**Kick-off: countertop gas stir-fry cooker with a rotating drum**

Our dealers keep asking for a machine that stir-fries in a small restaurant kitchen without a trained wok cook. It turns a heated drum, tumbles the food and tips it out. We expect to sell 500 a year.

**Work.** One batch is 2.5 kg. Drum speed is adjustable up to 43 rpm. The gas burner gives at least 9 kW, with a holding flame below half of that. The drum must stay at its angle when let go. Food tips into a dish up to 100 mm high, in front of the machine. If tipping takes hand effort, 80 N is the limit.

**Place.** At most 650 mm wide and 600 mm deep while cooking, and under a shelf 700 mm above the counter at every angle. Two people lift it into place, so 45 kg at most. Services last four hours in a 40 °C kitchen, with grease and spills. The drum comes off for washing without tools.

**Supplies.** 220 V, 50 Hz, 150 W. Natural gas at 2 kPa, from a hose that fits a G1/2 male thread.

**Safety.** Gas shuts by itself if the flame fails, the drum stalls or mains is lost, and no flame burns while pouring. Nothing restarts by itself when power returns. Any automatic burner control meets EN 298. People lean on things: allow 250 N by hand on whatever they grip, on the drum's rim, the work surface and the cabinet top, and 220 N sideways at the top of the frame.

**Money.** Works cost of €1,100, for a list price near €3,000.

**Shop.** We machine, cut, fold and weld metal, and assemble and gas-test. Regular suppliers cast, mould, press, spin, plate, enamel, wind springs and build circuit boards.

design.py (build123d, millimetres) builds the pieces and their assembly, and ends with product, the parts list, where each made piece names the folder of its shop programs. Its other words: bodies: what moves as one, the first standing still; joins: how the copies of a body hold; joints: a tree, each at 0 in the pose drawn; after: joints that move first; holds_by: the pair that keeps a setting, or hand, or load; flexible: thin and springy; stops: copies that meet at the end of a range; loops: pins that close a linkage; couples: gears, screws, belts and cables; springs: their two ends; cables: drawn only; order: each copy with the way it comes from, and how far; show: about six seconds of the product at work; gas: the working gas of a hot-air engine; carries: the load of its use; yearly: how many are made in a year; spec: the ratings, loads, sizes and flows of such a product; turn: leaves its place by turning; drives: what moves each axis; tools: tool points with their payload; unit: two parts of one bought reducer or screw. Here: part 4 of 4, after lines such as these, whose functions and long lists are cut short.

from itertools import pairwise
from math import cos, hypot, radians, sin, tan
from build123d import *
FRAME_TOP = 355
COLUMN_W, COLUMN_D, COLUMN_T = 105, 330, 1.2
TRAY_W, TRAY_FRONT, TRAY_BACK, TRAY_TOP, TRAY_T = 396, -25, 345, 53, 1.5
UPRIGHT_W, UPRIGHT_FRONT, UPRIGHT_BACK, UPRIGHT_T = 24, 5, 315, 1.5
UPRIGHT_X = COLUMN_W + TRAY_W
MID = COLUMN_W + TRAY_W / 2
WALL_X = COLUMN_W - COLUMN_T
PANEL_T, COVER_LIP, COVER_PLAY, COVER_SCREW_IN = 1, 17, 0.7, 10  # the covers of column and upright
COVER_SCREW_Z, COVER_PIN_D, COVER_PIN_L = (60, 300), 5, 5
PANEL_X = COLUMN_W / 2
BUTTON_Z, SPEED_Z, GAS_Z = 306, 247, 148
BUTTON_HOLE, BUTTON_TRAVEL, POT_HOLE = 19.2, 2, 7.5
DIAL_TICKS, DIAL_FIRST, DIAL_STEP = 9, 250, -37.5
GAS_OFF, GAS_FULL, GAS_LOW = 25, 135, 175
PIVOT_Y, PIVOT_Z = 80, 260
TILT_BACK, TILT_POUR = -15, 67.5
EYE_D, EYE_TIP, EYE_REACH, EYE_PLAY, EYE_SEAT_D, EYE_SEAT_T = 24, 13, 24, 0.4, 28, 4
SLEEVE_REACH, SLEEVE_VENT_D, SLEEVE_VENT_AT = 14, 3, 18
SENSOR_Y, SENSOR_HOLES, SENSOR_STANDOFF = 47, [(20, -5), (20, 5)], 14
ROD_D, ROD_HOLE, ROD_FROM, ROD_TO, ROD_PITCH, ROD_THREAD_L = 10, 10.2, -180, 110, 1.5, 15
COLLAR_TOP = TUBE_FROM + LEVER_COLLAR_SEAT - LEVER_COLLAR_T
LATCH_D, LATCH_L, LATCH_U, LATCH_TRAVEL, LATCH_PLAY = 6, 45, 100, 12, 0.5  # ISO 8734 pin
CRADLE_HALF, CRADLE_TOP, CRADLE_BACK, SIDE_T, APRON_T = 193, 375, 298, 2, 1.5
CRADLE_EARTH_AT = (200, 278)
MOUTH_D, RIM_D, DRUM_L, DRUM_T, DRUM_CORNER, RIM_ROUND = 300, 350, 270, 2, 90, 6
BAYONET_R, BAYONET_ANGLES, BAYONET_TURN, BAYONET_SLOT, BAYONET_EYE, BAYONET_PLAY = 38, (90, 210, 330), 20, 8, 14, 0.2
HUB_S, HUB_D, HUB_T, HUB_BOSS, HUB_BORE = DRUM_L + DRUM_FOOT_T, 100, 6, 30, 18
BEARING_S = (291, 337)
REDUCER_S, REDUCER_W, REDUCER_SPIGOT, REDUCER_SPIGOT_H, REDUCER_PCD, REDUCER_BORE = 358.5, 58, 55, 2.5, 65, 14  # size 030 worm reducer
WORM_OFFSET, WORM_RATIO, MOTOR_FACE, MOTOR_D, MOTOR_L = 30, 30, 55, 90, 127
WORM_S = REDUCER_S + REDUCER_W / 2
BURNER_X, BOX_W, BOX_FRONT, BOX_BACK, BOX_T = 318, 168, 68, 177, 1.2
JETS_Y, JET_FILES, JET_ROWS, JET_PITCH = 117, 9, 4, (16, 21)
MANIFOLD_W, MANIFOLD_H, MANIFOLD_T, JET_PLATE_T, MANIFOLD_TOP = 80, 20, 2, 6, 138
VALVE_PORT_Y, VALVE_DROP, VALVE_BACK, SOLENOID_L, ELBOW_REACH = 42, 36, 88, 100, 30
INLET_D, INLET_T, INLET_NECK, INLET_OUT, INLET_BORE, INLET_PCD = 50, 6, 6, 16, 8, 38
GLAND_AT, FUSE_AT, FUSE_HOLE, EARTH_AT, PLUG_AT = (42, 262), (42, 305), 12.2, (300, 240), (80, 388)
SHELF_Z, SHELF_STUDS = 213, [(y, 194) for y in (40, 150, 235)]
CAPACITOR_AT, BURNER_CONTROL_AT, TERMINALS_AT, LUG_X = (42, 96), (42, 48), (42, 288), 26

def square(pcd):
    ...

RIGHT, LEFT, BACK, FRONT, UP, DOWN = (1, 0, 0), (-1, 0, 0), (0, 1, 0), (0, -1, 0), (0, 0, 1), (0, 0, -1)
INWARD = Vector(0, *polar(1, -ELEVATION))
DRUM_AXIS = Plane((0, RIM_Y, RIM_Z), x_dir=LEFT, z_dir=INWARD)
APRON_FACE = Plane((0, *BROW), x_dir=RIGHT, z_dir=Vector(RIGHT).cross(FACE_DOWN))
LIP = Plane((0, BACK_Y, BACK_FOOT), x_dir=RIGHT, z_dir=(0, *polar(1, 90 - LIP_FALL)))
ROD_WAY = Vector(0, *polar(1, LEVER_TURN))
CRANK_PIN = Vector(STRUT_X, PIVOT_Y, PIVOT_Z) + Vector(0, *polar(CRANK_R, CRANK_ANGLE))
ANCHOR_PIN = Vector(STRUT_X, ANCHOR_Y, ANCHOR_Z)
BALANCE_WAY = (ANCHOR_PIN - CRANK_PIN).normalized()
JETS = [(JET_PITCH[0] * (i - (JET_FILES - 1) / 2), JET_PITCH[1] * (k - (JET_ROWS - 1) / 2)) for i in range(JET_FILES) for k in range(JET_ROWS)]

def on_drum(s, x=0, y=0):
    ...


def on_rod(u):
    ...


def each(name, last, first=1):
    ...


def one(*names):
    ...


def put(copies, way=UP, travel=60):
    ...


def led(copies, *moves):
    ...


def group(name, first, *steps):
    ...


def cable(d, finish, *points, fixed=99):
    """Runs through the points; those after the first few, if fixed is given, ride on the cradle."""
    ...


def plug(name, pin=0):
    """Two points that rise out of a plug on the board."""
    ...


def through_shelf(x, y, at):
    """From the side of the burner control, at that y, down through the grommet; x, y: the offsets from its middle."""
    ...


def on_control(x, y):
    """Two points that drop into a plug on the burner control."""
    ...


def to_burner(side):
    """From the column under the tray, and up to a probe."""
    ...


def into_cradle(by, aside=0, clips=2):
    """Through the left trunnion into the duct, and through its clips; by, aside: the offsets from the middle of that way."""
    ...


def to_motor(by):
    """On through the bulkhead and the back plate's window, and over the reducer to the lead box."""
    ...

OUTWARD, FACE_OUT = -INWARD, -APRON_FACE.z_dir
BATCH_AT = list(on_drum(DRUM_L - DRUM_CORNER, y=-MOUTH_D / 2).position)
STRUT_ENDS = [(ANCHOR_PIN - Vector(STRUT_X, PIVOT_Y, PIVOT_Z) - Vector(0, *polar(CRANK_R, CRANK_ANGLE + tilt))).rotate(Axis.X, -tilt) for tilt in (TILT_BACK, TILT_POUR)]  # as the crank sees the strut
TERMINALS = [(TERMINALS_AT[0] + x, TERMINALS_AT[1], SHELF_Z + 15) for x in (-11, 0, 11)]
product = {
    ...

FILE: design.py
    "joints": [
        # Seven notches hold it, the last at full pour
        {"name": "tilt", "type": "hinge", "on": "frame", "moves": "cradle", "at": [MID, PIVOT_Y, PIVOT_Z], "axis": RIGHT, "range": [TILT_BACK, TILT_POUR],
         "after": {"latch": LATCH_TRAVEL}, "holds_by": ["Latch pin-1", "Quadrant-1"]},
        {"name": "spin", "type": "hinge", "on": "cradle", "moves": "drum", "at": list(on_drum(BEARING_S[0]).position), "axis": list(OUTWARD)},
        {"name": "motor", "type": "hinge", "on": "cradle", "moves": "rotor", "at": list(on_drum(WORM_S, y=WORM_OFFSET).position), "axis": RIGHT},
        {"name": "latch", "type": "slide", "on": "cradle", "moves": "plunger", "at": list(on_rod(0).position), "axis": list(ROD_WAY), "range": [0, LATCH_TRAVEL]},
        {"name": "strut swing", "type": "hinge", "on": "cradle", "moves": "strut rod", "at": list(CRANK_PIN), "axis": LEFT, "range": [BALANCE_WAY.get_signed_angle(end, Vector(LEFT)) for end in STRUT_ENDS]},
        {"name": "strut stroke", "type": "slide", "on": "strut rod", "moves": "strut sleeve", "at": list(ANCHOR_PIN), "axis": list(BALANCE_WAY),
         "range": [end.length - (ANCHOR_PIN - CRANK_PIN).length for end in STRUT_ENDS]},
        # The knob is pushed in by 4 to leave its off position, for which it has room; only its turn is listed
        {"name": "gas", "type": "hinge", "on": "frame", "moves": "gas knob", "at": [PANEL_X, VALVE_PORT_Y, GAS_Z], "axis": FRONT, "range": [0, GAS_LOW], "holds_by": ["Valve plug-1", "Gas valve-1"]},
        {"name": "speed", "type": "hinge", "on": "frame", "moves": "speed knob", "at": [PANEL_X, 0, SPEED_Z], "axis": BACK, "range": [0, DIAL_STEP * (1 - DIAL_TICKS)], "holds_by": ["Pot shaft-1", "Speed pot-1"]},
        {"name": "power", "type": "slide", "on": "frame", "moves": "button", "at": [PANEL_X, 0, BUTTON_Z], "axis": BACK, "range": [0, BUTTON_TRAVEL], "holds_by": ["Switch button-1", "Main switch-1"]},
    ],
    "stops": [
        {"joint": "tilt", "at": TILT_BACK, "between": ["Lever plate-1", "Stop pin-1"]},
        {"joint": "tilt", "at": TILT_POUR, "between": ["Lever plate-1", "Stop pin-2"]},
        *({"joint": "latch", "at": at, "between": ["Latch pin-1", "Lever plate-1"]} for at in (0, LATCH_TRAVEL)),
        {"joint": "power", "at": BUTTON_TRAVEL, "between": ["Switch button-1", "Main switch-1"]},
    ],
    "loops": [{"between": ["strut sleeve", "frame"], "at": list(ANCHOR_PIN), "axis": RIGHT}],
    "couples": [{"follows": "motor", "drive": "spin", "ratio": WORM_RATIO, "between": ["Motor rotor-1", "Worm wheel-1"], "unit": True}],
    "springs": [
        {"copy": "Balance spring-1", "from": ["strut rod", list(CRANK_PIN + BALANCE_WAY * EYE_REACH)], "to": ["strut sleeve", list(ANCHOR_PIN - BALANCE_WAY * SLEEVE_REACH)]},
        {"copy": "Plunger spring-1", "from": ["plunger", list(on_rod(ROD_FROM + ROD_THREAD_L).position)], "to": ["cradle", list(on_rod(COLLAR_TOP).position)]},
    ],
    # 60 W at 1300 rpm is 0.44 N m; 30:1 at 62% gives 8 N m and 43 rpm
    "drives": [{"joint": "spin", "by": ["Motor stator-1", "Motor rotor-1"], "rated": 8, "peak": 11, "speed": 260, "brake": False}],
    "tools": [{"on": "Drum-1", "at": BATCH_AT, "payload_kg": 2.5}],
    "carries": [{"on": ["Drum-1"], "newtons": 25}],
    # Rails: 220 V 50 Hz from the cord, 0.7 A, through the 2 A fuse and the main switch to the board; 5 V 0.6 A from the board's module, for its processor, its relay and the speed pot.
    # Motor (0.6 A, 1.2 A at the start) and run capacitor: triac and five-way plug on the board. Its three cores, the tachogenerator's screened pair and the cradle's earth wire
    # are nickel in mica and glass braid, 450 C; they run through the left trunnion and the closed duct.
    # Burner control (0.08 A with the valve): four cores from the board, for its supply and the relay's contact, and an earth wire, by which spark and flame current return from the burner's metal.
    # The gas knob's switch, the tilt switch and the relay's contact lie in a row in its call for heat:
    # it opens the solenoid valve and sparks only with the knob on, the mouth 15 to 42 degrees up and the drum turning. If the flame rod finds no flame in 3 s, it shuts the valve until the knob has been off.
    # No plug on the board fits another's socket; the burner control's are keyed. The main switch is the stop: it cuts motor and gas.
    # After a stop or a loss of mains, the board keeps motor and relay off until the speed knob has stood at its first tick.
    # In the column the leads are tied in a loom, left of the spring guard; the partition's grommet is sealed round them with silicone
    "cables": [
        cable(7, "black rubber", (PLUG_AT[0], PLUG_AT[1], 12), (72, PLUG_AT[1], 12), (42, PLUG_AT[1], 45), (42, PLUG_AT[1], 230), (42, 358, GLAND_AT[1]), (42, 340, GLAND_AT[1]), (42, 320, GLAND_AT[1]),
              (42, TERMINALS_AT[1], SHELF_Z + 19), TERMINALS[1]),
        cable(2.4, "brown plastic", TERMINALS[0], (31, 288, 245), (33, 284, 285), (42, 294, FUSE_AT[1] - 3), (42, COLUMN_D - 28, FUSE_AT[1] - 3)),
        cable(2.4, "brown plastic", (42, COLUMN_D - 28, FUSE_AT[1] + 3), (42, 285, FUSE_AT[1] + 3), (24, 200, 342), (24, 85, 342), (PANEL_X - 4, 44, BUTTON_Z), (PANEL_X - 4, 34, BUTTON_Z)),
        cable(2.4, "brown plastic", (PANEL_X, 34, BUTTON_Z - 4), (PANEL_X, 44, BUTTON_Z - 4), (12, 100, 290), (12, 200, 285), *plug("mains", -1)[::-1]),
        cable(2.4, "blue plastic", (TERMINALS[1][0], TERMINALS_AT[1] - 10, SHELF_Z + 8), (42, 272, SHELF_Z + 9), (36, 264, 240), (24, 250, 256), *plug("mains", 1)[::-1]),
        cable(2.4, "#9ab820 plastic", TERMINALS[2], (53, 288, 240), (70, 275, 250), (92, 266, 243), *((WALL_X - 2.5, EARTH_AT[0] - y, EARTH_AT[1]) for y in (23, 16))),
        cable(2.4, "#9ab820 plastic", (TERMINALS[2][0], TERMINALS_AT[1] - 10, SHELF_Z + 8), (53, 272, SHELF_Z + 9), (50, 266, 250), (36, 220, 290), (26, 130, 285), (24, 98, 262),
              *into_cradle(-2.4, 3.3, 1), *((MID - CRADLE_HALF + SIDE_T + 2.5, CRADLE_EARTH_AT[0] - y, CRADLE_EARTH_AT[1] - z) for y, z in ((33, 10), (24, 1), (16, 0))), fixed=8),
        cable(6.5, "#c8c0a8 plastic", *plug("motor", -2), (42, 165, 272), (16, 108, 266), *to_motor(1.6), fixed=6),
        cable(3, "#8c8c88 plastic", *plug("tacho"), (40, 115, 256), (23, 97, 257), *to_motor(-3.3), fixed=6),
        cable(3.5, "grey plastic", *plug("pot"), (16, 100, 246), (18, 66, 246), (42, 40, 243), (PANEL_X - 1, 22, SPEED_Z - 6), (PANEL_X, COLUMN_T + 12, SPEED_Z - 6)),
        *(cable(2, "black rubber", *plug("motor", 3 + side), (50 + 2 * side, 195, 254), (42 + 2 * side, 125, 250), *((CAPACITOR_AT[0] - 4 + 4 * side, CAPACITOR_AT[1] + 6, SHELF_Z + z) for z in (27, 20))) for side in (-1, 1)),
        cable(5.5, "white plastic", *plug("burner"), (44, 215, 272), (28, 150, 296), (26, 70, 292), (28, 42, 262), *on_control(-14, -10)),
        cable(2.4, "#9ab820 plastic", *((TERMINALS[2][0], TERMINALS_AT[1] - 6, SHELF_Z + z) for z in (15, 23)), (44, 268, 272), (30, 215, 302), (32, 140, 310), (32, 96, 298), (32, 68, 274), *on_control(-11, 18)),
        *(cable(2, "orange plastic", *((COLUMN_W - SENSOR_STANDOFF - 9, PIVOT_Y + SENSOR_Y + y, PIVOT_Z + 4 * side) for y in (27, 34)), (68, 176, 262 + 2 * side), (50, 165, 274 + 2 * side),
                (39 + 1.5 * side, 120, 290), (39 + 1.5 * side, 76, 288), (40 + 3 * side, 53, 262), *on_control(-2 + 4 * side, 2)) for side in (-1, 1)),
        *(cable(2, "red plastic", *through_shelf(2.4 * side, 3, 70 + 4 * side), (84 + 1.5 * side, 88, 187), (74, 160, 185 + 2 * side), *((PANEL_X, y, GAS_Z + 37 + 4 * side) for y in (240, 258))) for side in (-1, 1)),
        *(cable(2, "yellow plastic", *through_shelf(2.4 * side, -3, 28 + 4 * side), (84 + 1.5 * side, 69, 188), (68, 70 + 2 * side, 171), *((PANEL_X + 4 * side, y, GAS_Z + 19) for y in (56, 45))) for side in (-1, 1)),
        cable(3, "white rubber", *through_shelf(3, 0, 44), (86, 90, 150), (76, 138, 100), (76, 162, 48), *to_burner(-1)),
        cable(2.5, "white rubber", *through_shelf(-3, 0, 54), (78, 92, 150), (70, 144, 100), (70, 168, 44), *to_burner(1)),
    ],
    "order": [
        {"put": ["Tray-1"]},
        put(each("Tray rail", 2), DOWN), put("Upstand-1"), put("Toe-1", LEFT), put("Toe-2", RIGHT), put(each("Foot", 6, 5), DOWN), put("Grommet-1"),
        group("burner", "Manifold-1", put("Jet plate-1"), put("Manifold leg-1", LEFT), put("Manifold leg-2", RIGHT), put("Feed tube-1", DOWN), put("Post-1", BACK), led("Probe bracket-1", (0, 2, 0), (0, 0, 80)),
              put("Box back-1", UP, 140), put(each("Jet", len(JETS))), put(one("Spark electrode", "Flame rod")), put(each("Probe nut", 2), DOWN)),
        put("@burner"), put(each("Burner screw", 4), DOWN), put("Post nut-1", DOWN), put("Elbow-1", DOWN),
        put("Burner box-1", FRONT, 140), put(each("Box screw", 2), LEFT, 20), put(each("Box screw", 4, 3), RIGHT, 20),

        *(group(f"doubler {k}", f"Doubler-{k}", put(each("Tray nut", 2 * k, 2 * k - 1), LEFT if k < 3 else RIGHT)) for k in range(1, 5)),
        group("foot rail", "Foot rail-1", put(each("Foot nut", 2))),
        group("column", "Column-1", put("@doubler 1", LEFT, 120), put("@doubler 2", LEFT, 120), led("@foot rail", (0, 0, 10), (-120, 0, 0)), led(each("Cover pin", 2), (0, 10, 0), (-40, 0, 0)),
              put([*each("Wall stud", 9), "Earth stud-1", *each("Switch standoff", 2)], RIGHT),
              put("Grommet-2", RIGHT), put(each("Foot", 2), DOWN), put("Pivot block-1", LEFT, 120), put("Bush-1", RIGHT), put(each("Pivot bolt", 4), RIGHT), put(each("Pivot nut", 4), LEFT, 120),
              put("Tilt switch-1", LEFT, 120), put(each("Switch screw", 2), LEFT, 120)),
        put("@column", LEFT), led(each("Tray bolt", 4), (20, 0, 0), (0, 0, -60)),

        group("left side", "Left side-1", put([*each("Trunnion stud", 4), *each("Clip stud", 2), *each("Duct stud", 2), "Earth stud-2"], LEFT), put("Left baffle-1", RIGHT)),
        group("right side", "Right side-1", put(each("Trunnion stud", 8, 5), RIGHT), put("Right baffle-1", LEFT)),
        group("bulkhead", "Bulkhead-1", put(each("Shield standoff", 4), INWARD)),
        group("back", "Back plate-1", put(each("Drive cover nut", 6, 4), LIP.z_dir, 8)),
        group("chimney", "Firewall-1", put(each("Drive cover nut", 3), FRONT), put(each("Chimney side", 2), FRONT)),
        group("hub", "Hub-1", put(each("Detent", 3), OUTWARD, 20)),
        group("guard", "Flame guard-1", put(each("Guard standoff", 2), APRON_FACE.z_dir)),
        group("hood", "Hood-1", *(led(nut, (0, 0, 10), (0, 240, 0)) for nut in each("Hood nut", 4)), put("Hood front-1", OUTWARD)),
        group("spindle", "Spindle-1", put(["Bearing inner ring-1", "Bearing outer ring-1"], OUTWARD), put("Bearing spacer-1", INWARD, 120),
              put(["Bearing inner ring-2", "Bearing outer ring-2"], INWARD, 100), put(one("Hub key", "Reducer key"), LEFT, 30)),
        group("drive", "Bearing housing-1", put("@spindle", INWARD, 120), put("Circlip-1", INWARD, 80), put("Lip seal-1", OUTWARD),
              put(one("Gear case", "Worm wheel", "Motor stator", "Motor rotor"), INWARD, 120),
              *(led(screw, OUTWARD * 22, DRUM_AXIS.y_dir * 2 * y) for screw, (_, y) in zip(each("Reducer screw", 4), square(REDUCER_PCD)))),
        group("drive cover", "Drive cover-1", put("Left cover end-1", LEFT), put("Right cover end-1", RIGHT)),
        group("cradle", "@bulkhead", put("@left side", LEFT), put("@right side", RIGHT), put("Apron-1", FRONT), put("@back", BACK), put("@chimney", BACK), put("Bulkhead grommet-1", OUTWARD, 20),
              led("Trunnion-1", (105, 0, 0), (0, 0, 120)), led("Trunnion-2", (-105, 0, 0), (0, 0, 120)),
              led(each("Trunnion nut", 4), (60, 0, 0), (0, 0, 120)), led(each("Trunnion nut", 8, 5), (-60, 0, 0), (0, 0, 120)),
              *(led(copies, (70, 0, 0), (0, 0, 200)) for copies in (each("Cable clip", 2), each("Clip nut", 2), "Earth lock washer-2", "Earth lug-2", "Earth nut-2")),
              put("Thrust washer-1", LEFT), put("Thrust washer-2", RIGHT),
              led("@guard", APRON_FACE.z_dir * 20, APRON_FACE.y_dir * -200), put(each("Guard screw", 2), FACE_OUT), put("@hood", UP, 200), put(each("Hood screw", 4), DOWN, 250),
              *(led(copies, (70, 0, 0), OUTWARD * 2, DRUM_AXIS.y_dir * -300) for copies in ("Cable duct-1", each("Duct nut", 2))),
              put("@drive", INWARD, 160), put(each("Housing screw", 4), OUTWARD, 320),
              *(led(copy, OUTWARD * 60, DRUM_AXIS.y_dir * -300) for copy in one("Insulation", "Heat shield")), put(each("Shield screw", 4), OUTWARD, 320),
              *(put(copy, OUTWARD, 320) for copy in ("@hub", "Hub washer-1", "Hub screw-1")),
              led("@drive cover", (12, 0, 0), LIP.y_dir * 200), put(each("Drive cover screw", 3), BACK, 160), put(each("Drive cover screw", 6, 4), -LIP.z_dir)),
        led("@cradle", (70, 0, 0), (0, 0, 260)),

        group("upright cover", "Upright cover-1", put(each("Cover nut", 4, 3), FRONT, 20), put(each("Cover nut", 6, 5), UP, 20)),
        group("quadrant", "Quadrant-1", put(each("Stop pin", 2), RIGHT)),
        group("upright", "Upright-1", *(led(nut, (0, 0, 25), (40, 0, 0)) for nut in each("Foot nut", 4, 3)), put("@doubler 3", RIGHT), put("@doubler 4", RIGHT),
              put("Pivot block-2", RIGHT), put("Bush-2", LEFT), put("@upright cover", RIGHT), put(each("Cover screw", 4, 3), BACK), put(each("Cover screw", 6, 5), DOWN),
              put(each("Foot", 4, 3), DOWN), put("@quadrant", RIGHT), put(each("Pivot bolt", 8, 5), LEFT)),
        put("@upright", RIGHT, 100), led(each("Tray bolt", 8, 5), (-20, 0, 0), (0, 0, -60)),
        group("lever", "Lever hub-1", put("Lever plate-1", LEFT), put("Lever tube-1", RIGHT), put("Grip-1", -ROD_WAY, 100), put("Lever collar-1", -ROD_WAY), put("Plunger-1", -ROD_WAY, 300), put("Latch pin-1", LEFT),
              put("Plunger spring-1", -ROD_WAY), put("Ball knob-1", -ROD_WAY)),
        put("Arm key-2", BACK, 30), put("@lever", RIGHT), put("Set screw-3", BACK, 20), put("Set screw-4", UP, 20),
        group("anchor", "Spring anchor-1", put("Spring pin-1", LEFT)),
        group("crank", "Crank hub-1", put("Crank-1", RIGHT), put("Spring pin-2", RIGHT)),
        group("strut rod", "Strut eye-1", put("Strut rod-1", BALANCE_WAY)),
        group("strut", "Strut sleeve-1", put("Balance spring-1", -BALANCE_WAY, 200), put("@strut rod", -BALANCE_WAY, 200), put("@anchor", RIGHT), put("@crank", LEFT), put(each("Spring pin clip", 2), UP, 30)),
        # The strut goes on with the cradle latched at full pour, held 20 shorter than free by a clamp
        led("Arm key-1", (0, -12, 0), (-100, 0, 0)), put("@strut", LEFT, 120), put(each("Wall nut", 4), LEFT, 120),
        led("Set screw-1", (0, -12, 0), (-100, 0, 0)), led("Set screw-2", (0, 0, 12), (-100, 0, 0)), put("Spring guard-1", LEFT, 120), put(each("Wall nut", 9, 8), LEFT, 120),

        put("Dial plate-1", FRONT), led(one("Speed pot", "Pot shaft"), (0, 26, 0), (-100, 0, 0)), put("Pot nut-1", FRONT),
        group("speed knob", "Speed knob-1", put("Speed knob clip-1", BACK)), put("@speed knob", FRONT),
        put("Ring base-1", FRONT), put("Scale ring-1", FRONT), led(each("Ring screw", 2), (0, 20, 0), (-100, 0, 0)),
        group("electrics", "Partition-1", put([*each("Board standoff", 4), *each("Lug nut", 6)], DOWN), put("Grommet-3"), put("Shelf seal-1"), put(one("Controller board", "Run capacitor", "Burner control", "Terminal block")),
              put([*each("Board screw", 4), *each("Lug screw", 6)])),
        put("@electrics", LEFT, 120), put(each("Wall nut", 7, 5), LEFT, 120),
        group("gas train", "Burner pipe-1", put(one("Gas valve", "Valve plug")), put("Link pipe-1", BACK), put("Solenoid valve-1", BACK)),
        group("inlet", "Gas inlet-1", put("O-ring-1", FRONT, 20)),
        put("@gas train", LEFT, 330), put("@inlet", BACK), put(each("Inlet screw", 4), BACK), put(each("Valve screw", 2), FRONT),
        group("gas knob", "Gas knob-1", put("Gas knob clip-1", BACK)), put("@gas knob", FRONT),
        put(one("Main switch", "Switch button"), FRONT), led("Switch nut-1", (0, 36, 0), (-100, 0, 0)),
        put(one("Gland", "Fuse holder"), BACK), led("Gland nut-1", (0, -14, 0), (-100, 0, 0)), led("Fuse nut-1", (0, -34, 0), (-100, 0, 0)),
        put("Earth lock washer-1", LEFT, 120), put("Earth lug-1", LEFT, 120), put("Earth nut-1", LEFT, 120),
        group("column cover", "Column cover-1", put(each("Cover nut", 2), FRONT, 20), put("Cover gasket-1")),
        {**led("@column cover", (0, COVER_PIN_L, 0), (-60, 0, 0)), "turn": {"at": [COVER_SCREW_IN + 2, 2 * COLUMN_T, 0], "axis": UP, "angle": 3.3}}, put(each("Cover screw", 2), BACK),

        group("drum foot", "Drum foot-1", put(each("Drum stud", 3), INWARD, 20)),
        group("drum", "Drum-1", put("Drum collar-1", INWARD, 300), put("Rib-1", OUTWARD, 300), put("@drum foot", INWARD)),
        {**put("@drum", OUTWARD, 320), "turn": {"at": list(on_drum(HUB_S).position), "axis": list(OUTWARD), "angle": BAYONET_TURN}},
        put("Mains plug-1"),
    ],
    "show": [
        {"move": {"power": BUTTON_TRAVEL, "speed": 200}, "seconds": 0.5},
        {"move": {"spin": 130, "gas": GAS_FULL}, "seconds": 0.5, "steady": True},
        {"move": {"spin": 540}, "seconds": 1.6, "steady": True},
        {"move": {"gas": 0, "latch": LATCH_TRAVEL}, "seconds": 0.4},
        {"move": {"tilt": TILT_POUR, "spin": 720}, "seconds": 1.5},
        {"move": {"tilt": 0, "spin": 1080}, "seconds": 1.5},
        {"move": {"latch": 0}, "seconds": 0.3},
    ],
    "spec": {
        "size": [586, 500, 580],
        "grams": 38000,
        "volts": 220, "watts": 150,
        # Estimates at full flame, with a batch in the drum
        "hot": {"Drum-1": 250, "Jet plate-1": 180, "Burner box-1": 110},
        "mates": [["Gas inlet-1", "G1/2"]],
        # The drive at its rating; a hand on the ball, the rim, the tray and the column, and against the upright until the cooker slides
        "loads": [{"joint": "spin", "newton_metres": 8},
                  {"on": "Ball knob-1", "newtons": 250, "way": list(on_rod(0).y_axis.direction), "at": list(on_rod(ROD_FROM).position)},
                  {"on": "Drum-1", "newtons": 250, "way": DOWN, "at": list(on_drum(0, y=-RIM_D / 2 + RIM_ROUND).position)},
                  {"on": "Tray-1", "newtons": 250, "way": DOWN, "at": [MID, 20, TRAY_TOP]},
                  {"on": "Column-1", "newtons": 250, "way": DOWN, "at": [PANEL_X, 10, FRAME_TOP]},
                  {"on": "Upright-1", "newtons": 220, "way": LEFT, "at": [UPRIGHT_X + UPRIGHT_W / 2, PIVOT_Y, FRAME_TOP]}],
        # The solenoid is drawn open, as it is while the burner control calls for heat
        "flows": [{"of": "natural gas", "bar": 0.02, "in": [PANEL_X, COLUMN_D + INLET_T + INLET_NECK + INLET_OUT - 3, GAS_Z], "out": [BURNER_X, JETS_Y, MANIFOLD_TOP - MANIFOLD_H / 2],
                   "open": {"gas": GAS_FULL}, "shut": {"gas": 0}, "bore": 7}],
    },
}
